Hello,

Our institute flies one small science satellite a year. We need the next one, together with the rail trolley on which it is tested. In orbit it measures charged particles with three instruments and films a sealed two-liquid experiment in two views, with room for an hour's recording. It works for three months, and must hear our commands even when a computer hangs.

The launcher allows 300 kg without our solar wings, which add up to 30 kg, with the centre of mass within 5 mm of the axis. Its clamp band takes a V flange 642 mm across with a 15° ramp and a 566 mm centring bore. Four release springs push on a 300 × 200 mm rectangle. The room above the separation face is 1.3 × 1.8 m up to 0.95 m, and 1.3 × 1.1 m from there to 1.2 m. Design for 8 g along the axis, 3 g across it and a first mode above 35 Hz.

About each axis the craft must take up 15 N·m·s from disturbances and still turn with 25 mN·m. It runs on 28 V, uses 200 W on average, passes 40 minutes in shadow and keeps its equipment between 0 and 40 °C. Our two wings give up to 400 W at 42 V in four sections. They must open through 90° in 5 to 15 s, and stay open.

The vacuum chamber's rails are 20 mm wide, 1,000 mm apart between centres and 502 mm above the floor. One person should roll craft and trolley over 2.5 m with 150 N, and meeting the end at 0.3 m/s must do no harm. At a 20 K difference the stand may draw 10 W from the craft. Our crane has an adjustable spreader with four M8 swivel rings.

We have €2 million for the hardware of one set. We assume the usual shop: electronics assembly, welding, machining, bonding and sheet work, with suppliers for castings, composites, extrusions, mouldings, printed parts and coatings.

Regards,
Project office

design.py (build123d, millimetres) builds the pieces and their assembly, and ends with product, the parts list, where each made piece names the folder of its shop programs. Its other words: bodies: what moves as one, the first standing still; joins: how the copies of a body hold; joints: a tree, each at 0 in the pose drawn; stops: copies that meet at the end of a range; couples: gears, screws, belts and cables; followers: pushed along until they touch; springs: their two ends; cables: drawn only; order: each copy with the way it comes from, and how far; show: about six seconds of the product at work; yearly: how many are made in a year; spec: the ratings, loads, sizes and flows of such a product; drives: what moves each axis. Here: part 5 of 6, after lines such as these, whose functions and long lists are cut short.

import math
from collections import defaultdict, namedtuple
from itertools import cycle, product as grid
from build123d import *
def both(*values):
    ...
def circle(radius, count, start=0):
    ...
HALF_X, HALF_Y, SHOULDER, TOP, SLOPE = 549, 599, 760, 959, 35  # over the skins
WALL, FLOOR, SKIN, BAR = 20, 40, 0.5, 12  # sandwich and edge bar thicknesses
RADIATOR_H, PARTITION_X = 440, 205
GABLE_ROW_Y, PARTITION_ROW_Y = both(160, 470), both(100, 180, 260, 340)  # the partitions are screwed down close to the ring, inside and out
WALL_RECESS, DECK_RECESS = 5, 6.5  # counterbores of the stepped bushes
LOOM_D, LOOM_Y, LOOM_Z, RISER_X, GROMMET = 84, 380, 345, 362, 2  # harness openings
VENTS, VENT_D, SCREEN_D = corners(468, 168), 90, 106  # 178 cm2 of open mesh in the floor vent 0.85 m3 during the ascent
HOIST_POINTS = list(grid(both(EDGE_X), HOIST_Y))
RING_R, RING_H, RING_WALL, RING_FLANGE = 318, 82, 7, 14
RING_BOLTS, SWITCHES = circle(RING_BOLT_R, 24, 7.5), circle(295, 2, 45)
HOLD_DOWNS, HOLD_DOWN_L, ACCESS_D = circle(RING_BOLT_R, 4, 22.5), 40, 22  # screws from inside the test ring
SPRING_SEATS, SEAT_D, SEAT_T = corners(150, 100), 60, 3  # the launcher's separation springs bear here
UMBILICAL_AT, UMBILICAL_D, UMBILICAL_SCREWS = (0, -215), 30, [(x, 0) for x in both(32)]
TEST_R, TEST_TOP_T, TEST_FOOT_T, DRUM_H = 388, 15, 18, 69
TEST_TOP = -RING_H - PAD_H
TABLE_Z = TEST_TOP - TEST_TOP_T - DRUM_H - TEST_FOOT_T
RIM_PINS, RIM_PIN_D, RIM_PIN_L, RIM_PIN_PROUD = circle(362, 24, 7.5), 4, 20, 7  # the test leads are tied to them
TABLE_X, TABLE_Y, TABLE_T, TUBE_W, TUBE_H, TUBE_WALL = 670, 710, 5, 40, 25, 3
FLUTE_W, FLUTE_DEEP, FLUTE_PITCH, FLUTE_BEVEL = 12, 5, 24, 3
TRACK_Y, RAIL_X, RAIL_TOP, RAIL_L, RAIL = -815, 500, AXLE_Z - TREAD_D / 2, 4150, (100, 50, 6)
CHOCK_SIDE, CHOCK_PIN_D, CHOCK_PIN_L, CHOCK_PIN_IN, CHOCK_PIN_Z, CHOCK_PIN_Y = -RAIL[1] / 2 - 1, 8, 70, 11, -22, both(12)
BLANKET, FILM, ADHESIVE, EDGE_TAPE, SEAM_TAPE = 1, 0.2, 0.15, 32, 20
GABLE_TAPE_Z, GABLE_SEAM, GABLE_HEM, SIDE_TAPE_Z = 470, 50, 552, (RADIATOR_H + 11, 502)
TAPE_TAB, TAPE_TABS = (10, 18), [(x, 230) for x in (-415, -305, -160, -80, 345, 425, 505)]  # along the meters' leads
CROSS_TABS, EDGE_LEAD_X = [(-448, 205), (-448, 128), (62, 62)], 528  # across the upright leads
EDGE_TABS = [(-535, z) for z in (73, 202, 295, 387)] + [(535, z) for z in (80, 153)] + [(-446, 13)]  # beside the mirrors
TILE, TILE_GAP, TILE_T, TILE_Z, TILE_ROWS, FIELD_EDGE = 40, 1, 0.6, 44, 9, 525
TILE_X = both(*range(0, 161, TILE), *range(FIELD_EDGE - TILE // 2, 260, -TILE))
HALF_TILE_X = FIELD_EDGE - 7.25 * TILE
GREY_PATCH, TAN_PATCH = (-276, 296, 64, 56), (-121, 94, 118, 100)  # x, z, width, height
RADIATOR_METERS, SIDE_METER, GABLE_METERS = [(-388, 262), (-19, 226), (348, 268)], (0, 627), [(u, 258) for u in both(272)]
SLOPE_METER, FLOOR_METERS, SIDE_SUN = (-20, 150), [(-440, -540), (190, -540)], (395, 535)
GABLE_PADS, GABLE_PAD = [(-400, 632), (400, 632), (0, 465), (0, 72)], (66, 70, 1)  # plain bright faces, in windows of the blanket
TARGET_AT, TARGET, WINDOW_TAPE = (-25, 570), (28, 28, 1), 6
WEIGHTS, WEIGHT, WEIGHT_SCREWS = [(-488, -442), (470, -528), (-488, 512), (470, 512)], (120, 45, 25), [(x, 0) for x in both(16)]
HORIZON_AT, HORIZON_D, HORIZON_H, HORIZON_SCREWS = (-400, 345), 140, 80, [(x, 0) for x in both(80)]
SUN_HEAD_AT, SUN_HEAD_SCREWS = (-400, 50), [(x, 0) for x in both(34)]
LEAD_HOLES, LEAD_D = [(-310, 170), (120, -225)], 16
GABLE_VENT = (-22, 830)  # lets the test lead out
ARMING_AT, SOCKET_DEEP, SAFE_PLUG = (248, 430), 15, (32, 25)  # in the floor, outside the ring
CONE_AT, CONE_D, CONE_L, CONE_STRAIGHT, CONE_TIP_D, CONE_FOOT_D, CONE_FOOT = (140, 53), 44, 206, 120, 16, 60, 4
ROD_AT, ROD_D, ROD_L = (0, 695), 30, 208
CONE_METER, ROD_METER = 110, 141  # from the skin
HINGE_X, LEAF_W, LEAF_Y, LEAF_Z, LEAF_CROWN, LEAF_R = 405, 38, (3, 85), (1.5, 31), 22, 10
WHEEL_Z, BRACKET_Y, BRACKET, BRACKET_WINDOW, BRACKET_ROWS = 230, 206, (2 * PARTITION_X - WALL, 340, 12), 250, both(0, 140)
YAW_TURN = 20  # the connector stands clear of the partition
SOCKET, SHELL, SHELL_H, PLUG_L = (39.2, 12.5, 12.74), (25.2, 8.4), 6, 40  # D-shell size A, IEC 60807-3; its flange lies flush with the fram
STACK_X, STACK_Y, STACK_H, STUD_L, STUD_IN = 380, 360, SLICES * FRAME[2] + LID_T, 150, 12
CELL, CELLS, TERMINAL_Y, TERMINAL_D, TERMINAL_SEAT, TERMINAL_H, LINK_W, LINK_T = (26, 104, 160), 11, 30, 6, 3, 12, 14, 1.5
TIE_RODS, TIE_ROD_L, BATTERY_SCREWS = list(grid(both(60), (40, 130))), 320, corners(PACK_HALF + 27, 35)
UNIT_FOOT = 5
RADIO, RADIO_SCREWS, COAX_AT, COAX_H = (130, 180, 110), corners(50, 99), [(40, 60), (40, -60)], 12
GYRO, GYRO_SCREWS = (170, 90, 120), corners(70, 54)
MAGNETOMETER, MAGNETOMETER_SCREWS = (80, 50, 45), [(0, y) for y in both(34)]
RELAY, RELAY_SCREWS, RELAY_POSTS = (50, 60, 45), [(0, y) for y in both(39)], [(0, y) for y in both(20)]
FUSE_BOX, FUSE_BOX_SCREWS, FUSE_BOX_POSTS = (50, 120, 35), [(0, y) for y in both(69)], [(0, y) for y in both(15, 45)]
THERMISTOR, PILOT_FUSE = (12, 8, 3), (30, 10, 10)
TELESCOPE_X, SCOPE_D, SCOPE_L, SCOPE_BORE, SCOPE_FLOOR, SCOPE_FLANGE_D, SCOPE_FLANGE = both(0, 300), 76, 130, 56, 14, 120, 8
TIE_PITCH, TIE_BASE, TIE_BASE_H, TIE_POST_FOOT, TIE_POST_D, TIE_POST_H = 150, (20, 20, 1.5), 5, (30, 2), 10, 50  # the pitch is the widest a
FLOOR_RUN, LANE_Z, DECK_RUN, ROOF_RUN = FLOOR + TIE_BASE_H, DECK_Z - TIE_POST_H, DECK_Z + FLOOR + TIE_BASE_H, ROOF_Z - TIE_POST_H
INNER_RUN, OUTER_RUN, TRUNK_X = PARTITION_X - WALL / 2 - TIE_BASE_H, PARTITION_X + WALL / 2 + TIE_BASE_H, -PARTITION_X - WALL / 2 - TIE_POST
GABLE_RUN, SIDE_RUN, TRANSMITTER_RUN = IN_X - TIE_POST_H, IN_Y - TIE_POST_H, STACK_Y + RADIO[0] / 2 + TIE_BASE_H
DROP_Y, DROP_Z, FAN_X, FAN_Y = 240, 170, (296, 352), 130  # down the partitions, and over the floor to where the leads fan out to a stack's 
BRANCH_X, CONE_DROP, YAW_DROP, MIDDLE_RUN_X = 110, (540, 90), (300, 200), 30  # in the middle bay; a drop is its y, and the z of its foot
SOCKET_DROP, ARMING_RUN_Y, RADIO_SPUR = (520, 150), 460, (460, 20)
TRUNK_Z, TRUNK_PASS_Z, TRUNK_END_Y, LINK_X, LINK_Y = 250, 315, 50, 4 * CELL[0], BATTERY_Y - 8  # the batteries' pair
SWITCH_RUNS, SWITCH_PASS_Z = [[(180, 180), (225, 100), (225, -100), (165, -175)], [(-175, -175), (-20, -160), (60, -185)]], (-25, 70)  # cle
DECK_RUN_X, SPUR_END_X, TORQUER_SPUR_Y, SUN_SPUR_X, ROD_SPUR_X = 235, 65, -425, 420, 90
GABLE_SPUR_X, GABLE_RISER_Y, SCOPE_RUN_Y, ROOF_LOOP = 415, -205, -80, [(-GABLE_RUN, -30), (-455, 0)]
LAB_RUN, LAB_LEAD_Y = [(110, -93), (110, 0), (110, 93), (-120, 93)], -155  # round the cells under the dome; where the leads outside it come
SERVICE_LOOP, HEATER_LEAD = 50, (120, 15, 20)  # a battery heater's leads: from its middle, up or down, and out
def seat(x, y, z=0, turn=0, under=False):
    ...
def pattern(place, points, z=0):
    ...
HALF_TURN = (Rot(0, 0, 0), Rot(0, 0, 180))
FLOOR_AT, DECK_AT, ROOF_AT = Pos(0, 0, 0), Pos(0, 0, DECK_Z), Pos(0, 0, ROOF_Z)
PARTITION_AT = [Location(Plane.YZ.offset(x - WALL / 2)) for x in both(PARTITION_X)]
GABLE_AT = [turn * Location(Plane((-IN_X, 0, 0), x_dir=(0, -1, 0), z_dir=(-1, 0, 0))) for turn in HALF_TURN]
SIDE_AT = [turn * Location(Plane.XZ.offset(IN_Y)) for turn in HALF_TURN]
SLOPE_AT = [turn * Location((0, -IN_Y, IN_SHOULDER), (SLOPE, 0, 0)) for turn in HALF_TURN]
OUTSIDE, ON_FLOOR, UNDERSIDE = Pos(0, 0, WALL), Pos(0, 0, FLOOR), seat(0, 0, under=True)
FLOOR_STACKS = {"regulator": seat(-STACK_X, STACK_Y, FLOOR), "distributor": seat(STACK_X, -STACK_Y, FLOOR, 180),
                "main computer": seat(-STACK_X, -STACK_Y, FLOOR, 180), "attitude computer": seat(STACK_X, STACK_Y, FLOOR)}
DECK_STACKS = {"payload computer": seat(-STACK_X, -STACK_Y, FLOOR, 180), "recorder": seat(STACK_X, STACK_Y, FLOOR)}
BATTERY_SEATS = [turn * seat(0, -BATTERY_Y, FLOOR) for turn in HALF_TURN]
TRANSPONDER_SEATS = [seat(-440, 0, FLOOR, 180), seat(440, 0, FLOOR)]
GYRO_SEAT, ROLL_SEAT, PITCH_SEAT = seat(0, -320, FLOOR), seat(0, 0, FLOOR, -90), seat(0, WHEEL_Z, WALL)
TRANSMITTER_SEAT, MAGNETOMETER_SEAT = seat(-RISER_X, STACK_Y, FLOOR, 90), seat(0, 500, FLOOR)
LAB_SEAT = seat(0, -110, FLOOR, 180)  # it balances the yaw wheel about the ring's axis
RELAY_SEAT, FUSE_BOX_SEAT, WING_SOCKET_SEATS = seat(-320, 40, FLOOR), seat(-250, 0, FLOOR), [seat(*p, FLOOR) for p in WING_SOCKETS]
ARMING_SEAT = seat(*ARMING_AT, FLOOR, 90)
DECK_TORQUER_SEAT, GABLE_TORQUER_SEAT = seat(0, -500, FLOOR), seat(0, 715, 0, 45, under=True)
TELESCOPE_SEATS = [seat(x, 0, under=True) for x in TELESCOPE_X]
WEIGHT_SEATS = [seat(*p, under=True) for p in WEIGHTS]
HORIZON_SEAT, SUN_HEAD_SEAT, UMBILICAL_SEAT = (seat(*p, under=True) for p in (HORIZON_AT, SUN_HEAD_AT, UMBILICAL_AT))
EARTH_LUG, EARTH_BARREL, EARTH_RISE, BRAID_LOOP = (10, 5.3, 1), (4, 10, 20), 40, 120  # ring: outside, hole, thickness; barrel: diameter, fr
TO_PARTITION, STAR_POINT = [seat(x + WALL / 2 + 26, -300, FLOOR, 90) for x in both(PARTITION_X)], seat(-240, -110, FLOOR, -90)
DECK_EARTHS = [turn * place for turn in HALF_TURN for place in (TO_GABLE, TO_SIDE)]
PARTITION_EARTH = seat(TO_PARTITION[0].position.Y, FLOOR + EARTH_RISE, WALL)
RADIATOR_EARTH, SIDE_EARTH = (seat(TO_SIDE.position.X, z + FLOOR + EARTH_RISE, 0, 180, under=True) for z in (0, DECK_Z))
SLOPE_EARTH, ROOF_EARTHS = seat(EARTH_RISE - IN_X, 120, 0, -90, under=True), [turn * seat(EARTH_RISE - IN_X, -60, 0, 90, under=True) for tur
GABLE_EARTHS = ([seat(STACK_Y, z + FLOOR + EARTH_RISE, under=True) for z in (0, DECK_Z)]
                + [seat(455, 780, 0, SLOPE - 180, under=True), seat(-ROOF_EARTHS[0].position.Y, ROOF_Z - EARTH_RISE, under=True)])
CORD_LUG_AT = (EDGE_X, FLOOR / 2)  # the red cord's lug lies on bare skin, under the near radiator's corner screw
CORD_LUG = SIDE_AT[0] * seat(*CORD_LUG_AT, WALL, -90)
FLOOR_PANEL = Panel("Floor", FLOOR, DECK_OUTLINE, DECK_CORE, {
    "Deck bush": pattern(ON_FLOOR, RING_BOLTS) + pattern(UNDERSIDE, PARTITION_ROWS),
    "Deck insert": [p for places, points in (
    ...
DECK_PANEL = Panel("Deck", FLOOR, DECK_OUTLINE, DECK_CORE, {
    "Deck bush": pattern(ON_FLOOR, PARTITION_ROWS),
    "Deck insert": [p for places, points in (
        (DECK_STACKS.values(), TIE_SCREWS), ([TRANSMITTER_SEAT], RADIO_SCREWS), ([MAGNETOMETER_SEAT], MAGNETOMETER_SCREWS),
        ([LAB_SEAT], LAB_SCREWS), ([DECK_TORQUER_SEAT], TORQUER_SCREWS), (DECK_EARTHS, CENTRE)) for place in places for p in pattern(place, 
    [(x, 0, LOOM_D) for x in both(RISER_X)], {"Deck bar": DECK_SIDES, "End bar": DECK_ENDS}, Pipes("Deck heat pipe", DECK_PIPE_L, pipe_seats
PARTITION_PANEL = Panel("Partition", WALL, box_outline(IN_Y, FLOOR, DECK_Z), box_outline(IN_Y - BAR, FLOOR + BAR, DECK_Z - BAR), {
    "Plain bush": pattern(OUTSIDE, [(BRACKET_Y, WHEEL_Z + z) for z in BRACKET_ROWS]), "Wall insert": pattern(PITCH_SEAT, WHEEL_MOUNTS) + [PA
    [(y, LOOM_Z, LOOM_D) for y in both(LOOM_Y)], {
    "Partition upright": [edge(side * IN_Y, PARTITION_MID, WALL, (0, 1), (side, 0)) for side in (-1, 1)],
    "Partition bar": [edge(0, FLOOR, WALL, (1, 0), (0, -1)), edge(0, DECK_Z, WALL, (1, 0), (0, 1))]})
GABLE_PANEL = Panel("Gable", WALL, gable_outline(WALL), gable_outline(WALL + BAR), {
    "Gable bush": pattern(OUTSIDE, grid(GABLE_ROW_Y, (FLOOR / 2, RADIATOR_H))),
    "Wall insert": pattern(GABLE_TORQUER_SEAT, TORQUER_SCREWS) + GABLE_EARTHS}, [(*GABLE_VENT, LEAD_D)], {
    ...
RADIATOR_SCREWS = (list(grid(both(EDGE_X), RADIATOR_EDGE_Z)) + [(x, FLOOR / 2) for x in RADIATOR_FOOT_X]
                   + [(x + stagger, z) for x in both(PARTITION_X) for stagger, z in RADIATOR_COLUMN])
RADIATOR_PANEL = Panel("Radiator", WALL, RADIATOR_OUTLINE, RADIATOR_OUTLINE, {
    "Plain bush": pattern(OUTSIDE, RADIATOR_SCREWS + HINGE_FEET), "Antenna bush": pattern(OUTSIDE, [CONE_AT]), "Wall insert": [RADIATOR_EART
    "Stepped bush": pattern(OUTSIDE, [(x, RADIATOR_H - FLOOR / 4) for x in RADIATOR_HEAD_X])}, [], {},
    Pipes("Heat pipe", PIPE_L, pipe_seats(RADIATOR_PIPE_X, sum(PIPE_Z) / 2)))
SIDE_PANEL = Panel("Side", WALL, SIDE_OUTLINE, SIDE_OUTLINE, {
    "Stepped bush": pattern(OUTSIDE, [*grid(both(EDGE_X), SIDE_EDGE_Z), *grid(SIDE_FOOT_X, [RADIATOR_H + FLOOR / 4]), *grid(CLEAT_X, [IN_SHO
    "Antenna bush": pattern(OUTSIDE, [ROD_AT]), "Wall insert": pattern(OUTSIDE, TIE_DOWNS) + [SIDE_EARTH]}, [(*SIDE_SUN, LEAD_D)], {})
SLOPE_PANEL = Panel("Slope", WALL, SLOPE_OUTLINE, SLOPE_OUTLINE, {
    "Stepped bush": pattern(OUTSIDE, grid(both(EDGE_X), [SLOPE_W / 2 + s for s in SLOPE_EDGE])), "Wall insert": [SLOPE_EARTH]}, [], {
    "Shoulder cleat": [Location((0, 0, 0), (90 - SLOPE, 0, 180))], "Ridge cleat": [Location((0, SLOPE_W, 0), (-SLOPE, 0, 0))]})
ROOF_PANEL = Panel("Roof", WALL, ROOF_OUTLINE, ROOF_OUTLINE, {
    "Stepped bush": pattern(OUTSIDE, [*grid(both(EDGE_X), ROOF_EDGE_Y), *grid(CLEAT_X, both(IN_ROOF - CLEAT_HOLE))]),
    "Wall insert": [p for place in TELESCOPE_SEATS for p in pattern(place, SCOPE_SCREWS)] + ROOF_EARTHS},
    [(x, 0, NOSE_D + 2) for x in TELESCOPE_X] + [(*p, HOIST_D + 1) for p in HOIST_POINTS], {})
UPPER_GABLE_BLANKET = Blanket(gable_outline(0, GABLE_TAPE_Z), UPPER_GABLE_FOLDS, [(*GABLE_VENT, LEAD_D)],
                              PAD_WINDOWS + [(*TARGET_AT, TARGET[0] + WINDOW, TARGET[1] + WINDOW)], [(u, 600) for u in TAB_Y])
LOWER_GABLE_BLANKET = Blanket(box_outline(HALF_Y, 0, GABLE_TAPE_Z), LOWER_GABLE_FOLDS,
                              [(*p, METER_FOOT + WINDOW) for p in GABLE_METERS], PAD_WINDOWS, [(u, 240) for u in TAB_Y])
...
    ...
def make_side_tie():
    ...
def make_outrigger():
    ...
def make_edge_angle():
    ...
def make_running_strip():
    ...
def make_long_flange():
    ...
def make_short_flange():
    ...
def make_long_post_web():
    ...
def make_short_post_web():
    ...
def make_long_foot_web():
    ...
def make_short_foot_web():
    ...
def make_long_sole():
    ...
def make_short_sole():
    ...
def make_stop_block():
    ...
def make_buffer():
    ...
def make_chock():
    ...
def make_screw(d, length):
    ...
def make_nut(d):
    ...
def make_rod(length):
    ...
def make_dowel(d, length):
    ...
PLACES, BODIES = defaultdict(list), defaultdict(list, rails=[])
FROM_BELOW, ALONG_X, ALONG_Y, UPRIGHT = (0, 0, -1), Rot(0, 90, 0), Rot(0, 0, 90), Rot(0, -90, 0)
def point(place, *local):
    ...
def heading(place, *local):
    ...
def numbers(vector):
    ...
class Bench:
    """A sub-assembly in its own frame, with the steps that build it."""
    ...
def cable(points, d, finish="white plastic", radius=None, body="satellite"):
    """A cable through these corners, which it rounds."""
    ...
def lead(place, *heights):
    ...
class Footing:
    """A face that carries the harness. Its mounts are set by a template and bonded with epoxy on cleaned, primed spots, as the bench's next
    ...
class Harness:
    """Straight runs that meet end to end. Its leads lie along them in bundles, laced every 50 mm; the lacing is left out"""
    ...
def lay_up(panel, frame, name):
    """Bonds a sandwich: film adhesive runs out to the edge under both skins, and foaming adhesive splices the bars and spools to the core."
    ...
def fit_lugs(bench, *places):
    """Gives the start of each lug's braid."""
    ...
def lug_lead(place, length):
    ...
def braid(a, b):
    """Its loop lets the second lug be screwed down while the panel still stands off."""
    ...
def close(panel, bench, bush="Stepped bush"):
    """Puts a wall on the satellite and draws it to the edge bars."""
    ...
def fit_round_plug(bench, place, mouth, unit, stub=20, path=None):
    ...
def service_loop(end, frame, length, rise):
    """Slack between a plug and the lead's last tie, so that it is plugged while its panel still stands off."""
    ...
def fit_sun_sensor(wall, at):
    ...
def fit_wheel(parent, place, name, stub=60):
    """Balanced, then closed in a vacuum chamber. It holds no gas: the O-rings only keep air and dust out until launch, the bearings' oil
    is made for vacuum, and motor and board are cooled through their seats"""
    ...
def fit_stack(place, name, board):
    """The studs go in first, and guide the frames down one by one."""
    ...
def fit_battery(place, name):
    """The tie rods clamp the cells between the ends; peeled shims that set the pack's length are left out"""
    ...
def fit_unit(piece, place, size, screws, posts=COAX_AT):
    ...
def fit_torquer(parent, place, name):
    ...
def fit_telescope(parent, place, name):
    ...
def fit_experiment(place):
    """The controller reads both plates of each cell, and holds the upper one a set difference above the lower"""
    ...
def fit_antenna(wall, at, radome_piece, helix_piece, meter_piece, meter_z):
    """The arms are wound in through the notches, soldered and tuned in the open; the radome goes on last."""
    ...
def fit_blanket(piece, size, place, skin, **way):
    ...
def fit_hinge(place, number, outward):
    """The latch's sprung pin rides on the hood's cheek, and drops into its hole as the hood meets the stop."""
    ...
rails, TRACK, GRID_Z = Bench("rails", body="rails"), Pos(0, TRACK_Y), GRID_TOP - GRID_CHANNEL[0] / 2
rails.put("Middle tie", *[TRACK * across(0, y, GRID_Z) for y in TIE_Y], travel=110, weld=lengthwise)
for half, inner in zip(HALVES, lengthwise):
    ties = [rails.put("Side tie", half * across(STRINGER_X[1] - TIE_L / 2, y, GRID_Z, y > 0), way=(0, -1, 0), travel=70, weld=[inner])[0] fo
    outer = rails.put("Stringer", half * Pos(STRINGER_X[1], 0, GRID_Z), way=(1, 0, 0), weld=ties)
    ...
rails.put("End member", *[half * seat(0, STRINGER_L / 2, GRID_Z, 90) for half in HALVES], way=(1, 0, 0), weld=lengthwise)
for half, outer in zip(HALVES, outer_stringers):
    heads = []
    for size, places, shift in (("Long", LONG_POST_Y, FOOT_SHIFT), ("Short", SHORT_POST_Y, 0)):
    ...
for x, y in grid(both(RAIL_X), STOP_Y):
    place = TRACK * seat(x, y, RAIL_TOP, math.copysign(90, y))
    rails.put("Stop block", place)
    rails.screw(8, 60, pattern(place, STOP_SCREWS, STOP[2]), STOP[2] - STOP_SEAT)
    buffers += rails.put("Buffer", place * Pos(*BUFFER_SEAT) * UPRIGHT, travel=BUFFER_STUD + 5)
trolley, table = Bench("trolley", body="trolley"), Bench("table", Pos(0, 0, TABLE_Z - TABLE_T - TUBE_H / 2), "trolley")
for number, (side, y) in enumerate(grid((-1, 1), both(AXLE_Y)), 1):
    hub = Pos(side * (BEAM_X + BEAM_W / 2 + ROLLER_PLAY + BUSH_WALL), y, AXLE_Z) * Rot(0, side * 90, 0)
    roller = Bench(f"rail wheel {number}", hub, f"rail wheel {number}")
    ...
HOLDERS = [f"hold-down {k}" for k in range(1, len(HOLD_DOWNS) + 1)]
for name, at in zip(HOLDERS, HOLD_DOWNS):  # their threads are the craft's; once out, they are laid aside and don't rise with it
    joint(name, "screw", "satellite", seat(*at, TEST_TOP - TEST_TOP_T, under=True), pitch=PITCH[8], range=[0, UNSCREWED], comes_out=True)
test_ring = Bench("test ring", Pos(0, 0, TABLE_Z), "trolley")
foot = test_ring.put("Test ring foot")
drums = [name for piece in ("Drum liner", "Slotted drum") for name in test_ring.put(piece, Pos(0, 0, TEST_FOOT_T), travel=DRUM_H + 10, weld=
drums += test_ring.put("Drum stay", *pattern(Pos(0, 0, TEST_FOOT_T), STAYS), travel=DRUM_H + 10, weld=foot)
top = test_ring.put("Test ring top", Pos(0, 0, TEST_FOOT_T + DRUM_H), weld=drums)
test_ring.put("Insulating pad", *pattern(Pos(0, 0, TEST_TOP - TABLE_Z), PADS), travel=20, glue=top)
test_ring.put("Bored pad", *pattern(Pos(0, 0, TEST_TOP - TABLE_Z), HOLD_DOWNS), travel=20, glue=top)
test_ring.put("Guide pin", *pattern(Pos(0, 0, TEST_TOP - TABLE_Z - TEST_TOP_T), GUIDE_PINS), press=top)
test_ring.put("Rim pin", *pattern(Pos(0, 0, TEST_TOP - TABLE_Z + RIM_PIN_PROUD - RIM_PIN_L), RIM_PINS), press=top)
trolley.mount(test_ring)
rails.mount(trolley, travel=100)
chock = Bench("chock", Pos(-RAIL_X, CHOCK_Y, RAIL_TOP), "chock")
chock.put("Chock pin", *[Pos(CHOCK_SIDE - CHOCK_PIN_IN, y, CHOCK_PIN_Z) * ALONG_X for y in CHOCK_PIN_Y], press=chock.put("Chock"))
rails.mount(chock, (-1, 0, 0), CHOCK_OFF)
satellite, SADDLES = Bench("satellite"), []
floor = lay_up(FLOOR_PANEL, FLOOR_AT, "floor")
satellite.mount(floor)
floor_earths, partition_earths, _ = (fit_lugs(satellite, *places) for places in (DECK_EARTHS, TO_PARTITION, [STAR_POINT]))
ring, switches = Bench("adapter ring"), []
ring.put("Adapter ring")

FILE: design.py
for x, y in SWITCHES:
    place = Pos(x, y, RING_FLANGE - RING_H)
    switch, path = [ring.copy("Separation switch", place)], [[0, 0, RING_FLANGE + 2], numbers((-x / 4, -y / 4, 0)), [0, 0, RING_H]]
    ring.steps.append({"put": switch, "path": path})
    switches.append(fit_round_plug(ring, place, SWITCH_MOUTH, switch, 15, path))
satellite.mount(ring, FROM_BELOW, 60)
satellite.screw(6, 45, FLOOR_PANEL.fittings["Deck bush"][:len(RING_BOLTS)], DECK_RECESS)
satellite.put("Spring seat", *pattern(Pos(0, 0, -SEAT_T), SPRING_SEATS), way=FROM_BELOW, travel=100, glue=floor.inner)
satellite.put("Vent screen", *pattern(ON_FLOOR, VENTS), glue=floor.outer)
satellite.put("Umbilical socket", UMBILICAL_SEAT, travel=140)
satellite.put("Wing socket", *WING_SOCKET_SEATS)
arming_socket = satellite.put("Arming socket", ARMING_SEAT)
satellite.screw(5, 16, [p for place in (UMBILICAL_SEAT, ARMING_SEAT, *WING_SOCKET_SEATS) for p in pattern(place, UMBILICAL_SCREWS, UNIT_FOOT)])
satellite.put("Safe plug", seat(*ARMING_AT, under=True), press=arming_socket)

# The yaw wheel's bracket stands on the floor against the left partition, and the right one is brought up to it
bracket = Bench("wheel bracket", Location(Plane((0, BRACKET_Y - BRACKET[2] / 2, WHEEL_Z), x_dir=(1, 0, 0), z_dir=(0, 1, 0))))
bracket.put("Wheel bracket")
yaw = fit_wheel(bracket, seat(0, 0, BRACKET[2], YAW_TURN), "yaw", 30)
partitions = []
for side, frame, x, depth, earth in zip(("left", "right"), PARTITION_AT, both(PARTITION_X), (0, WALL), partition_earths):
    partitions.append(partition := lay_up(PARTITION_PANEL, frame, f"{side} partition"))
    braid(earth, *fit_lugs(partition, PARTITION_EARTH))
    satellite.mount(partition, (0, 1, 0) if side == "left" else (0, 3, 0.25))
    satellite.screw(6, 45, pattern(UNDERSIDE, grid([x], PARTITION_ROW_Y)), DECK_RECESS)
    if side == "left":
        satellite.mount(bracket, (0, -1, 0), 400)
    satellite.screw(4, 30, [frame * seat(BRACKET_Y, WHEEL_Z + z, depth, under=not depth) for z in BRACKET_ROWS])

# Platform bay
roll = fit_wheel(satellite, ROLL_SEAT, "roll")
pitch = fit_wheel(satellite, PARTITION_AT[1] * PITCH_SEAT * HALF_TURN[1], "pitch", 45)
batteries = [fit_battery(place, f"battery {k}") for k, place in enumerate(BATTERY_SEATS, 1)]
gyro, _ = fit_unit("Gyro package", GYRO_SEAT, GYRO, GYRO_SCREWS)
transponders = [fit_unit("Transponder", place, RADIO, RADIO_SCREWS) for place in TRANSPONDER_SEATS]
relay, relay_posts = fit_unit("Battery relay", RELAY_SEAT, RELAY, RELAY_SCREWS, RELAY_POSTS)
pilot_fuse = RELAY_SEAT * Pos(-RELAY[0] / 2, 0, RELAY[2] / 2) * Rot(0, -90, 90)
satellite.put("Pilot fuse", pilot_fuse, travel=15, glue=["Battery relay-1"])
unswitched, fuse_posts = fit_unit("Fuse box", FUSE_BOX_SEAT, FUSE_BOX, FUSE_BOX_SCREWS, FUSE_BOX_POSTS)
BOARDS = defaultdict(lambda: "Computer board", regulator="Regulator board", distributor="Power board")
regulator, distributor, computer, attitude = (fit_stack(place, name, BOARDS[name]) for name, place in FLOOR_STACKS.items())
on_posts = Footing(satellite, "Tie post", partitions[0].inner, (-1, 0, 0))  # for the batteries' leads; they reach out over the fuse box

# Payload deck
deck = lay_up(DECK_PANEL, DECK_AT, "deck")
satellite.mount(deck)
satellite.screw(6, 45, [DECK_AT * p for p in DECK_PANEL.fittings["Deck bush"]], DECK_RECESS)
deck_earths = fit_lugs(satellite, *[DECK_AT * place for place in DECK_EARTHS])
experiment = fit_experiment(DECK_AT * LAB_SEAT)
payload, recorder = (fit_stack(DECK_AT * place, name, "Computer board") for name, place in DECK_STACKS.items())
transmitter = fit_unit("Transmitter", DECK_AT * TRANSMITTER_SEAT, RADIO, RADIO_SCREWS)
on_transmitter = Footing(satellite, "Tie base", ["Transmitter-1"], (0, 1, 0))
magnetometer, _ = fit_unit("Magnetometer", DECK_AT * MAGNETOMETER_SEAT, MAGNETOMETER, MAGNETOMETER_SCREWS)
torquers = [fit_torquer(satellite, DECK_AT * DECK_TORQUER_SEAT, "deck torquer")]
bay_ties = satellite.tying()  # all four sides are still open

# Walls and roof; the far ones repeat the near ones, half a turn round
gables, radiators, slopes, sides = ([lay_up(panel, frame, f"{panel.name.lower()} {k}") for k, frame in enumerate(frames, 1)] for panel, frames in (
    (GABLE_PANEL, GABLE_AT), (RADIATOR_PANEL, SIDE_AT), (SLOPE_PANEL, SLOPE_AT), (SIDE_PANEL, SIDE_AT)))
roof, cones, rods, side_suns, mirrors = lay_up(ROOF_PANEL, ROOF_AT, "roof"), [], [], [], {}
for k, roof_earth in enumerate(fit_lugs(roof, *ROOF_EARTHS)):
    wall_earths = fit_lugs(gables[k], *GABLE_EARTHS) + fit_lugs(radiators[k], RADIATOR_EARTH) + fit_lugs(sides[k], SIDE_EARTH)
    others = [floor_earths[2 * k], deck_earths[2 * k], *fit_lugs(slopes[k], SLOPE_EARTH), roof_earth, floor_earths[2 * k + 1], deck_earths[2 * k + 1]]
    for a, b in zip(wall_earths, others):
        braid(a, b)
for wall in gables:
    torquers.append(fit_torquer(wall, GABLE_TORQUER_SEAT, wall.name + " torquer"))
    close(GABLE_PANEL, wall, "Gable bush")

for wall in radiators:
    for x in TILE_X + both(HALF_TILE_X):
        kind = "Narrow mirror column" if abs(x) == HALF_TILE_X else "Short mirror column" if abs(x - CONE_AT[0]) < TILE else "Mirror column"
        mirrors[wall, x] = wall.put(kind, Pos(x, TILE_Z + TILE_ROWS * TILE, WALL), travel=10, glue=wall.outer)
    jack = fit_antenna(wall, CONE_AT, "Cone radome", "Cone helix", "Cone meter", CONE_METER)
    cones.append(service_loop(jack, wall.frame, -SERVICE_LOOP, CONE_DROP[1] - CONE_AT[1]))
    close(RADIATOR_PANEL, wall)
    if wall is radiators[0]:
        satellite.put("Earth lug", CORD_LUG, travel=10)
    raised = lambda at: EARTH_LUG[2] * (wall is radiators[0] and at == CORD_LUG_AT)
    satellite.put("Radiator screw", *[wall.frame * Pos(*at, WALL + raised(at)) for at in RADIATOR_SCREWS], travel=35)
    satellite.put("Radiator tape", wall.frame * Pos(0, (RADIATOR_H + TILE_Z + TILE_ROWS * TILE) / 2, WALL), travel=10, glue=wall.outer)
for wall in slopes:
    close(SLOPE_PANEL, wall)
for wall in sides:
    rods.append(fit_antenna(wall, ROD_AT, "Rod radome", "Antenna helix", "Rod meter", ROD_METER))
    side_suns.append(fit_sun_sensor(wall, SIDE_SUN))
    close(SIDE_PANEL, wall)
wall_ties = satellite.tying()  # through the open roof; until then the walls' leads hang slack
telescopes = [fit_telescope(roof, place, f"telescope {k}") for k, place in enumerate(TELESCOPE_SEATS, 1)]
close(ROOF_PANEL, roof)

fit_blanket("Floor blanket", FLOOR_BLANKET, Pos(0, 0, -BLANKET), floor.inner, way=FROM_BELOW, travel=120)
fit_blanket("Roof blanket", ROOF_BLANKET, roof.frame * OUTSIDE, roof.outer)
for gable, slope, side in zip(gables, slopes, sides):
    fit_blanket("Slope blanket", SLOPE_BLANKET, slope.frame * OUTSIDE, slope.outer)
    satellite.put("Flux meter", slope.frame * Pos(*SLOPE_METER, WALL), glue=slope.outer)
    cover = fit_blanket("Side blanket", SIDE_BLANKET, side.frame * OUTSIDE, side.outer, travel=ROD_L + 20)
    satellite.put("Side tape", *[side.frame * Pos(0, z, WALL + BLANKET) for z in SIDE_TAPE_Z], travel=20, glue=cover)
    satellite.put("Flux meter", side.frame * Pos(*SIDE_METER, WALL), glue=side.outer)
for gable in gables:
    face = gable.frame * OUTSIDE
    cover = fit_blanket("Upper gable blanket", UPPER_GABLE_BLANKET, face, gable.outer) + fit_blanket("Lower gable blanket", LOWER_GABLE_BLANKET, face, gable.outer)
    satellite.put("Gable tape", face * Pos(0, 0, BLANKET + ADHESIVE), glue=cover)
    satellite.put("Gable pad", *pattern(face, GABLE_PADS), glue=gable.outer)
    for u, z in GABLE_PADS:
        satellite.put("Window tape", face * Pos(u, z, BLANKET + ADHESIVE), glue=[cover[z < GABLE_TAPE_Z]])
    satellite.put("Alignment mirror", face * Pos(*TARGET_AT), glue=gable.outer)
    satellite.put("Flux meter", *pattern(face, GABLE_METERS), glue=gable.outer)
satellite.put("Hoist bush", *pattern(ROOF_AT, HOIST_POINTS))
for piece, place, sleeve in SADDLES:
    satellite.put(piece, place, way=(0, 1, 0), travel=15, glue=sleeve)
for piece, points, turn in (("Grey patch", [GREY_PATCH], 0), ("Tan patch", [TAN_PATCH], 0), ("Tape tab", TAPE_TABS, 0), ("Tape tab", CROSS_TABS, 90),
                            ("Flux meter", RADIATOR_METERS, 0)):
    for x, z, *_ in points:
        satellite.put(piece, SIDE_AT[0] * seat(x, z, WALL + TILE_T, turn), travel=20, glue=mirrors[radiators[0], min(TILE_X, key=lambda u: abs(u - x))])
satellite.put("Tape tab", *[SIDE_AT[0] * seat(*at, WALL, 90) for at in EDGE_TABS], travel=20, glue=radiators[0].outer)
for number, (frame, x) in enumerate(grid(SIDE_AT, both(HINGE_X)), 1):
    fit_hinge(frame * Pos(x, 0, WALL), number, math.copysign(1, x))
satellite.put("Flux meter", *[seat(*p, under=True) for p in FLOOR_METERS], glue=floor.inner)
satellite.put("Trim weight", *WEIGHT_SEATS)
satellite.screw(5, 30, [p for place in WEIGHT_SEATS for p in pattern(place, WEIGHT_SCREWS, WEIGHT[2])], 6)
floor_sensors = [fit_round_plug(satellite, place, mouth, satellite.put(piece, place))
                 for piece, place, mouth in (("Horizon sensor", HORIZON_SEAT, HORIZON_MOUTH), ("Sun head", SUN_HEAD_SEAT, SUN_HEAD_MOUTH))]
satellite.screw(5, 16, pattern(HORIZON_SEAT, HORIZON_SCREWS, UNIT_FOOT) + pattern(SUN_HEAD_SEAT, SUN_HEAD_SCREWS, UNIT_FOOT))
rails.mount(satellite)
rails.screw_from_below(f"Screw M8x{HOLD_DOWN_L}", HOLD_DOWNS, TEST_TOP - TEST_TOP_T, 170, HOLDERS)


# ---- Harness: laced bundles, tied to bonded mounts on the panels
loom, trunk, gable_loom = Harness(), Harness(), Harness()
on_floor, under_floor = Footing(floor, "Tie base", floor.outer, (0, 0, 1)), Footing(floor, "Tie base", floor.inner, FROM_BELOW)
on_deck, under_deck = Footing(deck, "Tie base", deck.outer, (0, 0, 1)), Footing(deck, "Tie post", deck.inner, FROM_BELOW)
left, right = partitions
inner = {-1: Footing(left, "Tie base", left.outer, (1, 0, 0)), 1: Footing(right, "Tie base", right.inner, (-1, 0, 0))}
outer = {-1: Footing(left, "Tie base", left.inner, (-1, 0, 0)), 1: Footing(right, "Tie base", right.outer, (1, 0, 0))}
on_gables, on_sides, (on_roof,) = ([Footing(wall, "Tie post", wall.inner, heading(wall.frame, *FROM_BELOW)) for wall in walls] for walls in (gables, sides, [roof]))

# Platform bay: two lanes hang under the deck, tied on both sides of each grommet, and go down the partitions and over the floor to the stacks
for v in (-1, 1):
    branches = [BRANCH_X] if v < 0 else both(BRANCH_X)
    loom.run(under_deck, bay_ties, *[(x, v * LOOM_Y, LANE_Z) for x in sorted(both(0, OUTER_RUN) + branches)])
    for u in (-1, 1):
        loom.run(outer[u], bay_ties, (u * OUTER_RUN, v * LOOM_Y, LANE_Z), *[(u * OUTER_RUN, v * DROP_Y, z) for z in (LANE_Z, DROP_Z, FLOOR_RUN)])
        loom.run(on_floor, bay_ties, (u * OUTER_RUN, v * DROP_Y, FLOOR_RUN), *[(u * x, v * FAN_Y, FLOOR_RUN) for x in FAN_X])
    (y, z), (spur_x, spur_y) = SOCKET_DROP, RADIO_SPUR
    loom.run(outer[v], bay_ties, *[(v * OUTER_RUN, v * b, c) for b, c in ((LOOM_Y, LANE_Z), (y, LANE_Z), (y, z))])  # to a wing socket
    loom.run(under_deck, bay_ties, *[(v * a, v * b, LANE_Z) for a, b in ((OUTER_RUN, DROP_Y), (RISER_X, DROP_Y), (spur_x, DROP_Y), (spur_x, spur_y))])  # to a transponder
for u, v, (y, *heights) in ((1, -1, CONE_DROP), (-1, 1, CONE_DROP), (1, 1, YAW_DROP), (1, -1, (DROP_Y, DROP_Z, FLOOR_RUN))):  # down into the middle bay
    loom.run(under_deck, bay_ties, *[(u * a, v * b, LANE_Z) for a, b in ((BRANCH_X, LOOM_Y), (BRANCH_X, y), (INNER_RUN, y))])
    loom.run(inner[u], bay_ties, *[(u * INNER_RUN, v * y, z) for z in (LANE_Z, *heights)])
loom.run(on_floor, bay_ties, *[(x, -DROP_Y, FLOOR_RUN) for x in (INNER_RUN, MIDDLE_RUN_X)])  # to the umbilical and the roll wheel
loom.run(outer[-1], bay_ties, *[(-OUTER_RUN, y, DROP_Z) for y in both(0, DROP_Y)])  # over the fuse box
loom.run(outer[1], bay_ties, (OUTER_RUN, *SOCKET_DROP), (OUTER_RUN, ARMING_RUN_Y, SOCKET_DROP[1]))  # to the arming socket
loom.run(under_deck, bay_ties, (OUTER_RUN, -DROP_Y, LANE_Z), *[(RISER_X, y, LANE_Z) for y in both(0, DROP_Y)])  # to the deck's grommet
for run in SWITCH_RUNS:
    loom.run(under_floor, bay_ties, *[(*p, -TIE_BASE_H) for p in run])
    loom.hop((*run[-1], -TIE_BASE_H), (*LEAD_HOLES[1], SWITCH_PASS_Z[0]))
loom.hop(*[(*LEAD_HOLES[1], z) for z in SWITCH_PASS_Z], (INNER_RUN, -DROP_Y, DROP_Z))

# Payload deck: round the experiment to the stacks, and on to the walls
loom.hop(*[(RISER_X, 0, z) for z in (LANE_Z, DECK_RUN)])
loom.run(on_deck, bay_ties, *[(x, 0, DECK_RUN) for x in (RISER_X, DECK_RUN_X)])
loom.run(on_deck, bay_ties, *[(x, FAN_Y, DECK_RUN) for x in both(DECK_RUN_X)])
loom.run(on_deck, bay_ties, *[(DECK_RUN_X, y, DECK_RUN) for y in (FAN_Y, 0, -FAN_Y, TORQUER_SPUR_Y, -SIDE_RUN)], (SUN_SPUR_X, -SIDE_RUN, DECK_RUN))
loom.run(on_deck, bay_ties, *[(-DECK_RUN_X, y, DECK_RUN) for y in both(FAN_Y, SIDE_RUN)], *[(-x, SIDE_RUN, DECK_RUN) for x in (RISER_X, SUN_SPUR_X)])
loom.run(on_deck, bay_ties, *[(x, TORQUER_SPUR_Y, DECK_RUN) for x in (DECK_RUN_X, SPUR_END_X)])
loom.run(on_deck, bay_ties, *[(-x, SIDE_RUN, DECK_RUN) for x in (DECK_RUN_X, SPUR_END_X)])  # to the magnetometer
loom.run(on_deck, bay_ties, *[(-RISER_X, y, DECK_RUN) for y in (SIDE_RUN, TRANSMITTER_RUN)])
loom.run(on_transmitter, bay_ties, *[(-RISER_X, TRANSMITTER_RUN, DECK_RUN + z) for z in (0, RADIO[2] + PLUG_L)])
for u, on_gable, on_side in zip((-1, 1), on_gables, on_sides):
    loom.run(on_deck, bay_ties, *[(u * x, u * FAN_Y, DECK_RUN) for x in (DECK_RUN_X, FAN_X[1])])
    loom.run(on_deck, bay_ties, *[(u * x, -u * FAN_Y, DECK_RUN) for x in (DECK_RUN_X, GABLE_RUN)])
    loom.run(on_gable, wall_ties, *[(u * GABLE_RUN, -u * FAN_Y, z) for z in (DECK_RUN, GABLE_TORQUER_SEAT.position.Y)])
    loom.run(on_side, wall_ties, *[(-x, u * SIDE_RUN, z) for x, z in ((DECK_RUN_X, DECK_RUN), (DECK_RUN_X, ROD_AT[1]), (ROD_SPUR_X, ROD_AT[1]))])

# The batteries' leads keep to themselves, low in the grommets. The link between the packs runs back over the cells and then lies against
# the bus lead all the way, so that the current encloses no area and leaves the magnetometer alone
poles, links = [], []
for v, (*ends, on_cells, _, _) in zip((-1, 1), batteries):
    bus, link = sorted(ends, key=lambda end: end[0].X)
    poles.append(bus)
    links.append([*link, (LINK_X + CELL[0] / 2, v * LINK_Y, link[-1].Z)])
    over_cells = [(x, v * LINK_Y, FLOOR_RUN + CELL[2]) for x in both(LINK_X)]
    near, beyond = ([(x, v * y, z) for y, z in ((LOOM_Y, TRUNK_PASS_Z), (LOOM_Y, TRUNK_Z), (end_y, TRUNK_Z))] for x, end_y in ((-INNER_RUN, LINK_Y), (TRUNK_X, TRUNK_END_Y)))
    for footing, nodes in ((on_cells, over_cells), (inner[-1], near), (on_posts, beyond)):
        trunk.run(footing, bay_ties, *nodes)
    trunk.hop(over_cells[0], near[-1])
    trunk.hop(near[0], beyond[0])
trunk.run(on_posts, bay_ties, *[(TRUNK_X, y, TRUNK_Z) for y in both(TRUNK_END_Y)])
trunk.wire(*links, finish="red plastic")
trunk.wire(poles[0], fuse_posts[0], finish="black plastic")
trunk.wire(poles[1], relay_posts[1], finish="red plastic")
cable(relay_posts[0] + fuse_posts[2][::-1], 4, "red plastic")
star_point = lug_lead(STAR_POINT, 15)
braid(star_point, [p + Vector(2, 0, 0) for p in fuse_posts[0]] + [star_point[-1] + Vector(0, 0, 50)])

loom.wire(fuse_posts[3], regulator[3], 5)
loom.wire(fuse_posts[1], distributor[3], 5)
for plug, shift, d in ((regulator[2], -4, 5), (relay, 4, 3)):
    loom.wire(lead(UMBILICAL_SEAT * Pos(shift, 0), UMBILICAL_BACK, UMBILICAL_BACK - 50), plug, d)
loom.wire(regulator[3], distributor[3])
loom.wire(relay, distributor[2], 3)
arming = [lead(ARMING_SEAT * Pos(*at), WING_SOCKET_BACK, SOCKET_DROP[1] - FLOOR) for at in circle(9, 7)]
for plug, place, (*_, warmth, heater) in zip(regulator, WING_SOCKET_SEATS, batteries):
    array, knives = (lead(place * Pos(x, 0), WING_SOCKET_BACK, WING_SOCKET_BACK + 50) for x in both(4))
    loom.wire(array, plug, 5)
    loom.wire(knives, arming.pop(), 3)
    loom.wire(warmth, plug, 2)
    loom.wire(heater, unswitched, 2)
for end in switches:
    loom.wire(end, arming.pop(), 3)
fused, unfused = ([point(pilot_fuse, side * (PILOT_FUSE[0] / 2 + s), 0, PILOT_FUSE[2] / 2) for s in (0, stub)] for side, stub in ((-1, 60), (1, 20)))
cable([*unfused, unfused[-1] + Vector(0, 0, 70), *[p - Vector(3, 0, 0) for p in relay_posts[1][::-1]]], 2, "red plastic")
loom.wire(fused, arming.pop(), 2, "red plastic")
loom.wire(arming.pop(), relay, 3)
loom.wire(arming.pop(), distributor[2])
loom.wire(unswitched, computer[3])
loom.wire(unswitched, transponders[0][0], 3)
loom.wire(unswitched, transponders[1][0], 3)
loom.wire(distributor[0], computer[0])
loom.wire(distributor[0], recorder[0])
loom.wire(distributor[1], attitude[0])
loom.wire(distributor[2], attitude[2])
loom.wire(distributor[3], payload[0])
loom.wire(computer[1], transponders[0][0])
loom.wire(computer[2], transponders[1][0])
loom.wire(roll, attitude[0])
loom.wire(yaw, attitude[1])
loom.wire(pitch, attitude[1])
loom.wire(gyro, attitude[2])
loom.wire(attitude[3], magnetometer, 3)
for end, shift, by in zip(floor_sensors, (3, -3), ([], [(-345, -32), (-345, 110)])):  # leads are staked in the small grommets with silicone
    hole = (LEAD_HOLES[0][0] + shift, LEAD_HOLES[0][1])
    loom.wire([*end, *[(*p, end[-1].Z) for p in (*by, hole)], (*hole, FLOOR + 30)], attitude[3], 3, "black plastic")
for plug, end in (*zip(attitude, torquers), *zip(attitude, side_suns)):
    loom.wire(plug, end, 3)
experiment.append(Vector(-DECK_RUN_X, LAB_LEAD_Y, experiment[-1].Z))
loom.wire(payload[1], [p + Vector(0, 3, 0) for p in experiment])
loom.wire(payload[2], recorder[1])
for lower, upper in zip(recorder, recorder[1:]):  # the cameras' and the transmitter's serial lines reach all four boards
    cable(lead(lower.place * Pos(-5, 3), 0, 18) + lead(upper.place * Pos(-5, -3), 18, 0), 3)
loom.wire(recorder[2], transmitter[0])
loom.wire(recorder[3], [p - Vector(0, 3, 0) for p in experiment], 3)
for (_, (coax, _)), cone in zip(transponders, cones):
    loom.wire(coax, cone, 3, "blue plastic")
for coax, rod in zip(transmitter[1][::-1], rods):
    loom.wire(coax, rod, 3, "blue plastic")

# The payload's test lead goes up the gable and out to the table. The telescopes' leads go with it, and on through a loop that lets
# them be plugged and tied while the roof hangs over its seat
VENT_Y, VENT_Z, ON_RIBS, ON_TUBE = -GABLE_VENT[0], GABLE_VENT[1], TABLE_Z + FLUTE_DEEP + 4, TABLE_Z - TABLE_T + 3
riser = [(-GABLE_RUN, GABLE_RISER_Y, z) for z in (DECK_RUN, VENT_Z)]
slack = [(*ROOF_LOOP[0], VENT_Z), (*ROOF_LOOP[1], VENT_Z), (*ROOF_LOOP[1], ROOF_RUN), (ROOF_LOOP[1][0], SCOPE_RUN_Y, ROOF_RUN)]
gable_loom.run(on_deck, bay_ties, (-GABLE_SPUR_X, -FAN_Y, DECK_RUN), riser[0])
gable_loom.run(on_gables[0], wall_ties, *riser, slack[0])
gable_loom.hop(*slack)
gable_loom.run(on_roof, roof.tying(), slack[-1], *[(x, SCOPE_RUN_Y, ROOF_RUN) for x in TELESCOPE_X])
for plug, end in zip(payload, telescopes):
    gable_loom.wire(plug, [*end, end[-1] + Vector(0, -SERVICE_LOOP, 0)], 3)
outside = [(x, VENT_Y, z) for x, z in ((-660, ON_RIBS), (-660, 300), (-640, 720), (-HALF_X - 40, VENT_Z), (-GABLE_RUN, VENT_Z))]
gable_loom.wire(lead(payload[3].place * Pos(-3, 0), 0, 30), outside + slack[:1], 7, radius=60)
for harness in (loom, trunk, gable_loom):
    harness.lay()

# Test leads: the flux meters' taped wires; their further way to the hall's logger is left out
TAPED = "#c8701c plastic"

for frames, height, runs in (
        (SIDE_AT[:1], 7, [[(-388, 256), (-388, 238), (-448, 232), (-448, 2)], [(-25, 226), (-60, 230), (-443, 226), (-443, 2)],
                          [(348, 262), (348, 234), (524, 232), (524, 40)]]),
        (SIDE_AT, 10.5, [[(-6, 627), (-110, 630), (-105, 568), (540, 580)]]),
        (SLOPE_AT, 10.5, [[(-14, 150), (130, 150), (130, 330)]]),
        (GABLE_AT, 10.5, [[(272, 252), (262, 130), (-590, 126)], [(-272, 252), (-280, 134), (-590, 131)], [(-36, 280), (-8, 122), (-590, 121)],
                          *[[(u, z + 6), (u, z + 75)] for u, z in GABLE_METERS]])):
    for frame, run in grid(frames, runs):
        cable([point(frame, *p, WALL + height) for p in run], 2.5, TAPED)
for frame, (at, d, z, run) in grid(SIDE_AT, ((CONE_AT, CONE_D, CONE_METER, [(96, 80), (96, 2)]),
                                             (ROD_AT, ROD_D, ROD_METER, [(-114, 700), (-109, 564), (540, 576)]))):
    along = lead(frame * Pos(at[0], at[1] + d / 2 + 8, WALL), z - 15, 10.5)
    cable(along + [point(frame, *p, WALL + 10.5) for p in run], 2.5, TAPED)
for frame, run in grid(GABLE_AT, [[(-36, 280), (-34, 266)], *[[(u, z + 75), (u, z + 58)] for u, z in GABLE_METERS]]):  # the leads' white tips
    cable([point(frame, *p, WALL + 10.5) for p in run], 5)
for x, y in FLOOR_METERS:
    cable([(x, y - 6, -7), (x, -HALF_Y, -7)], 2.5, TAPED)
for x in both(EDGE_LEAD_X):
    cable([point(SIDE_AT[0], x, z, WALL + 1.5) for z in (392, 30)], 2.5)
for x in (84, 92):
    cable([point(SIDE_AT[0], u, v, WALL + 7) for u, v in ((x, RADIATOR_H), (x - 26, 200), (x - 24, 2))], 2.5, radius=200)
cable([point(SIDE_AT[0], u, v, WALL + 7) for u, v in ((-30, 30), (-5, -8), (60, -8), (92, 14))], 2.5, radius=40)

# Cords to the table: the meters' bundle, and the red one that earths the craft
cable([(-175, -HALF_Y - 1, 28), (-185, -670, 0), (-190, -695, TABLE_Z + 4)], 6, radius=80)
cable([*lug_lead(CORD_LUG, 25), (570, -690, -80), (590, -690, TABLE_Z + 5), (TABLE_X + 25, -700, TABLE_Z + 5), (TABLE_X + 20, -716, RAIL_TOP)], 3.5, "#d02850 plastic", 40)
cable([(-190, -695, TABLE_Z + 4), (-195, -735, TABLE_Z + 4), (-240, -725, -345), (-700, -735, -345), (-690, -250, -265), (-700, -60, ON_RIBS), (-660, VENT_Y, ON_RIBS)],
      5, radius=90, body="trolley")
hank = [(-628 + 55 * math.cos(math.radians(turn)), -725 - turn / 50, -350 - 38 * math.sin(math.radians(turn))) for turn in range(-45, 720, 90)]
cable([(-620, -692, TABLE_Z + 3), (-622, -735, TABLE_Z + 3), *hank], 5, "#e0d590 plastic", 30, "trolley")
for y in (-692, -700):
    cable([(x, y + 4 * (-1) ** k, ON_TUBE) for k, x in enumerate(range(-620, 600, 200))], 5, "#e0d590 plastic", 400, "trolley")

# The tape round the sun head's lead, and the loose ends of the tie round the horizon sensor's wrap
cable(floor_sensors[1], 9, TAPED)
for run in ([(-8, 66, 10), (-26, 72, 30), (-26, 76, 62), (-16, 78, 86)], [(-8, 66, 10), (-8, 76, 32), (0, 79, 50)]):
    cable([point(HORIZON_SEAT, *p) for p in run], 4, radius=40)


def copies(piece, shape):
    return [place * shape for place in PLACES[piece]]


if __name__ == "__main__":
    assembly = Compound(children=[
        *copies("Stringer", make_stringer()),  # Stringer
        *copies("Middle tie", make_middle_tie()),  # Middle tie
        *copies("Side tie", make_side_tie()),  # Side tie
        *copies("Outrigger", make_outrigger()),  # Outrigger
        *copies("Edge angle", make_edge_angle()),  # Edge angle
        *copies("End member", make_end_member()),  # End member
        *copies("Long sole", make_long_sole()),  # Long sole
        *copies("Short sole", make_short_sole()),  # Short sole
        *copies("Long foot web", make_long_foot_web()),  # Long foot web
        *copies("Short foot web", make_short_foot_web()),  # Short foot web
        *copies("Long flange", make_long_flange()),  # Long flange
        *copies("Short flange", make_short_flange()),  # Short flange
        *copies("Long post web", make_long_post_web()),  # Long post web
        *copies("Short post web", make_short_post_web()),  # Short post web
        *copies("Rail", make_rail()),  # Rail
        *copies("Running strip", make_running_strip()),  # Running strip
        *copies("Stop block", make_stop_block()),  # Stop block
        *copies("Screw M8x60", make_screw(8, 60)),  # Screw M8x60
        *copies("Buffer", make_buffer()),  # Buffer
        *copies("Chock", make_chock()),  # Chock
        *copies("Chock pin", make_dowel(CHOCK_PIN_D, CHOCK_PIN_L)),  # Chock pin
        *copies("Side beam", make_side_beam()),  # Side beam
        *copies("Cross beam", make_cross_beam()),  # Cross beam
        *copies("Post stud", make_post_stud()),  # Post stud
        *copies("Post sleeve", make_post_sleeve()),  # Post sleeve
        *copies("Jack base", make_jack_base()),  # Jack base
        *copies("Jack stud", make_jack_stud()),  # Jack stud
        *copies("Jack nut", make_jack_nut()),  # Jack nut
        *copies("Axle", make_axle()),  # Axle
        *copies("Table rail", make_table_rail()),  # Table rail
        *copies("Table side", make_table_side()),  # Table side
        *copies("Table end", make_table_end()),  # Table end
        *copies("Table cross", make_table_cross()),  # Table cross
        *copies("Table top", make_table_top()),  # Table top
        *copies("Rail wheel", make_rail_wheel()),  # Rail wheel
        *copies("Wheel bush", make_wheel_bush()),  # Wheel bush
        *copies("End washer", make_end_washer()),  # End washer
        *copies("Hub cap", make_hub_cap()),  # Hub cap
        *copies("Screw M8x20", make_screw(8, 20)),  # Screw M8x20
        *copies("Screw M5x10", make_screw(5, 10)),  # Screw M5x10
        *copies("Test ring foot", make_test_ring_foot()),  # Test ring foot
        *copies("Drum liner", make_drum_liner()),  # Drum liner
        *copies("Slotted drum", make_slotted_drum()),  # Slotted drum
        *copies("Drum stay", make_drum_stay()),  # Drum stay
        *copies("Test ring top", make_test_ring_top()),  # Test ring top
        *copies("Insulating pad", make_insulating_pad()),  # Insulating pad
        *copies("Bored pad", make_bored_pad()),  # Bored pad
        *copies("Guide pin", make_guide_pin()),  # Guide pin
        *copies("Rim pin", make_dowel(RIM_PIN_D, RIM_PIN_L)),  # Rim pin
        *copies("Floor skin", make_floor_skin()),  # Floor skin
        *copies("Floor core", make_floor_core()),  # Floor core
        *copies("Floor bar", make_floor_bar()),  # Floor bar
        *copies("End bar", make_end_bar()),  # End bar
        *copies("Deck bush", make_deck_bush()),  # Deck bush
        *copies("Deck insert", make_deck_insert()),  # Deck insert
        *copies("Deck heat pipe", make_deck_heat_pipe()),  # Deck heat pipe
        *copies("Floor lead grommet", make_floor_lead_grommet()),  # Floor lead grommet
        *copies("Adapter ring", make_adapter_ring()),  # Adapter ring
        *copies("Screw M6x45", make_screw(6, 45)),  # Screw M6x45
        *copies("Spring seat", make_spring_seat()),  # Spring seat
        *copies("Separation switch", make_separation_switch()),  # Separation switch
        *copies("Umbilical socket", make_umbilical_socket()),  # Umbilical socket
        *copies("Round plug", make_round_plug()),  # Round plug
        *copies("Vent screen", make_vent_screen()),  # Vent screen
        *copies("Wing socket", make_wing_socket()),  # Wing socket
        *copies("Arming socket", make_arming_socket()),  # Arming socket
        *copies("Safe plug", make_safe_plug()),  # Safe plug
        *copies("Earth lug", make_earth_lug()),  # Earth lug
        *copies("Screw M5x16", make_screw(5, 16)),  # Screw M5x16
        *copies("Partition skin", make_partition_skin()),  # Partition skin
        *copies("Partition core", make_partition_core()),  # Partition core
        *copies("Partition upright", make_partition_upright()),  # Partition upright
        *copies("Partition bar", make_partition_bar()),  # Partition bar
        *copies("Plain bush", make_plain_bush()),  # Plain bush
        *copies("Wall insert", make_wall_insert()),  # Wall insert
        *copies("Wall grommet", make_wall_grommet()),  # Wall grommet
        *copies("Wheel shaft", make_wheel_shaft()),  # Wheel shaft
        *copies("Motor rotor", make_motor_rotor()),  # Motor rotor
        *copies("Spindle housing", make_spindle_housing()),  # Spindle housing
        *copies("Bearing outer ring", make_bearing_outer()),  # Bearing outer ring
        *copies("Bearing inner ring", make_bearing_inner()),  # Bearing inner ring
        *copies("Outer spacer", make_outer_spacer()),  # Outer spacer
        *copies("Inner spacer", make_inner_spacer()),  # Inner spacer
        *copies("Circlip", make_circlip()),  # Circlip
        *copies("Motor stator", make_motor_stator()),  # Motor stator
        *copies("Wheel base", make_wheel_base()),  # Wheel base
        *copies("Driver board", make_driver_board()),  # Driver board
        *copies("Screw M3x8", make_screw(3, 8)),  # Screw M3x8
        *copies("Screw M3x10", make_screw(3, 10)),  # Screw M3x10
        *copies("Screw M4x12", make_screw(4, 12)),  # Screw M4x12
        *copies("Key", make_key()),  # Key
        *copies("Flywheel", make_flywheel()),  # Flywheel
        *copies("Thin nut M12", make_nut(12)),  # Thin nut M12
        *copies("Wheel seal", make_wheel_seal()),  # Wheel seal
        *copies("Wheel cover", make_wheel_cover()),  # Wheel cover
        *copies("Feedthrough", make_feedthrough()),  # Feedthrough
        *copies("Feedthrough seal", make_feedthrough_seal()),  # Feedthrough seal
        *copies("Screw M5x30", make_screw(5, 30)),  # Screw M5x30
        *copies("Wheel bracket", make_wheel_bracket()),  # Wheel bracket
        *copies("Screw M4x30", make_screw(4, 30)),  # Screw M4x30
        *copies("Battery end", make_battery_end()),  # Battery end
        *copies("Cell", make_cell()),  # Cell
        *copies("Thermistor", make_thermistor()),  # Thermistor
        *copies("Battery heater", make_battery_heater()),  # Battery heater
        *copies("Tie rod", make_rod(TIE_ROD_L)),  # Tie rod
        *copies("Nut M5", make_nut(5)),  # Nut M5
        *copies("Cell link", make_cell_link()),  # Cell link
        *copies("Ring lug", make_ring_lug()),  # Ring lug
        *copies("Battery fuse", make_battery_fuse()),  # Battery fuse
        *copies("Nut M6", make_nut(6)),  # Nut M6
        *copies("Screw M5x20", make_screw(5, 20)),  # Screw M5x20
        *copies("Gyro package", make_gyro_package()),  # Gyro package
        *copies("Plug", make_plug()),  # Plug
        *copies("Transponder", make_transponder()),  # Transponder
        *copies("Battery relay", make_battery_relay()),  # Battery relay
        *copies("Fuse box", make_fuse_box()),  # Fuse box
        *copies("Pilot fuse", make_pilot_fuse()),  # Pilot fuse
        *copies("Frame", make_frame()),  # Frame
        *copies("Gap pad", make_gap_pad()),  # Gap pad
        *copies("Regulator board", make_regulator_board()),  # Regulator board
        *copies("Power board", make_power_board()),  # Power board
        *copies("Socket", make_socket()),  # Socket
        *copies("Stack lid", make_stack_lid()),  # Stack lid
        *copies("Stack stud", make_rod(STUD_L)),  # Stack stud
        *copies("Computer board", make_computer_board()),  # Computer board
        *copies("Deck skin", make_deck_skin()),  # Deck skin
        *copies("Deck core", make_deck_core()),  # Deck core
        *copies("Deck bar", make_deck_bar()),  # Deck bar
        *copies("Deck grommet", make_deck_grommet()),  # Deck grommet
        *copies("Experiment base", make_experiment_base()),  # Experiment base
        *copies("Light panel", make_light_panel()),  # Light panel
        *copies("Heat plate", make_heat_plate()),  # Heat plate
        *copies("Cell seal", make_cell_seal()),  # Cell seal
        *copies("Test cell", make_test_cell()),  # Test cell
        *copies("Screw M5x100", make_screw(5, 100)),  # Screw M5x100
        *copies("Bellows", make_bellows()),  # Bellows
        *copies("Fill screw", make_fill_screw()),  # Fill screw
        *copies("Foil heater", make_foil_heater()),  # Foil heater
        *copies("Heater controller", make_heater_controller()),  # Heater controller
        *copies("Camera", make_camera()),  # Camera
        *copies("Experiment seal", make_experiment_seal()),  # Experiment seal
        *copies("Experiment dome", make_experiment_dome()),  # Experiment dome
        *copies("Transmitter", make_transmitter()),  # Transmitter
        *copies("Magnetometer", make_magnetometer()),  # Magnetometer
        *copies("Torquer core", make_torquer_core()),  # Torquer core
        *copies("Torquer coil", make_torquer_coil()),  # Torquer coil
        *copies("Torquer block", make_torquer_block()),  # Torquer block
        *copies("Screw M5x55", make_screw(5, 55)),  # Screw M5x55
        *copies("Gable skin", make_gable_skin()),  # Gable skin
        *copies("Gable core", make_gable_core()),  # Gable core
        *copies("Gable post", make_gable_post()),  # Gable post
        *copies("Slope bar", make_slope_bar()),  # Slope bar
        *copies("Roof bar", make_roof_bar()),  # Roof bar
        *copies("Stepped bush", make_stepped_bush()),  # Stepped bush
        *copies("Gable bush", make_gable_bush()),  # Gable bush
        *copies("Wall lead grommet", make_wall_lead_grommet()),  # Wall lead grommet
        *copies("Radiator skin", make_radiator_skin()),  # Radiator skin
        *copies("Heat pipe", make_heat_pipe()),  # Heat pipe
        *copies("Radiator core", make_radiator_core()),  # Radiator core
        *copies("Antenna bush", make_antenna_bush()),  # Antenna bush
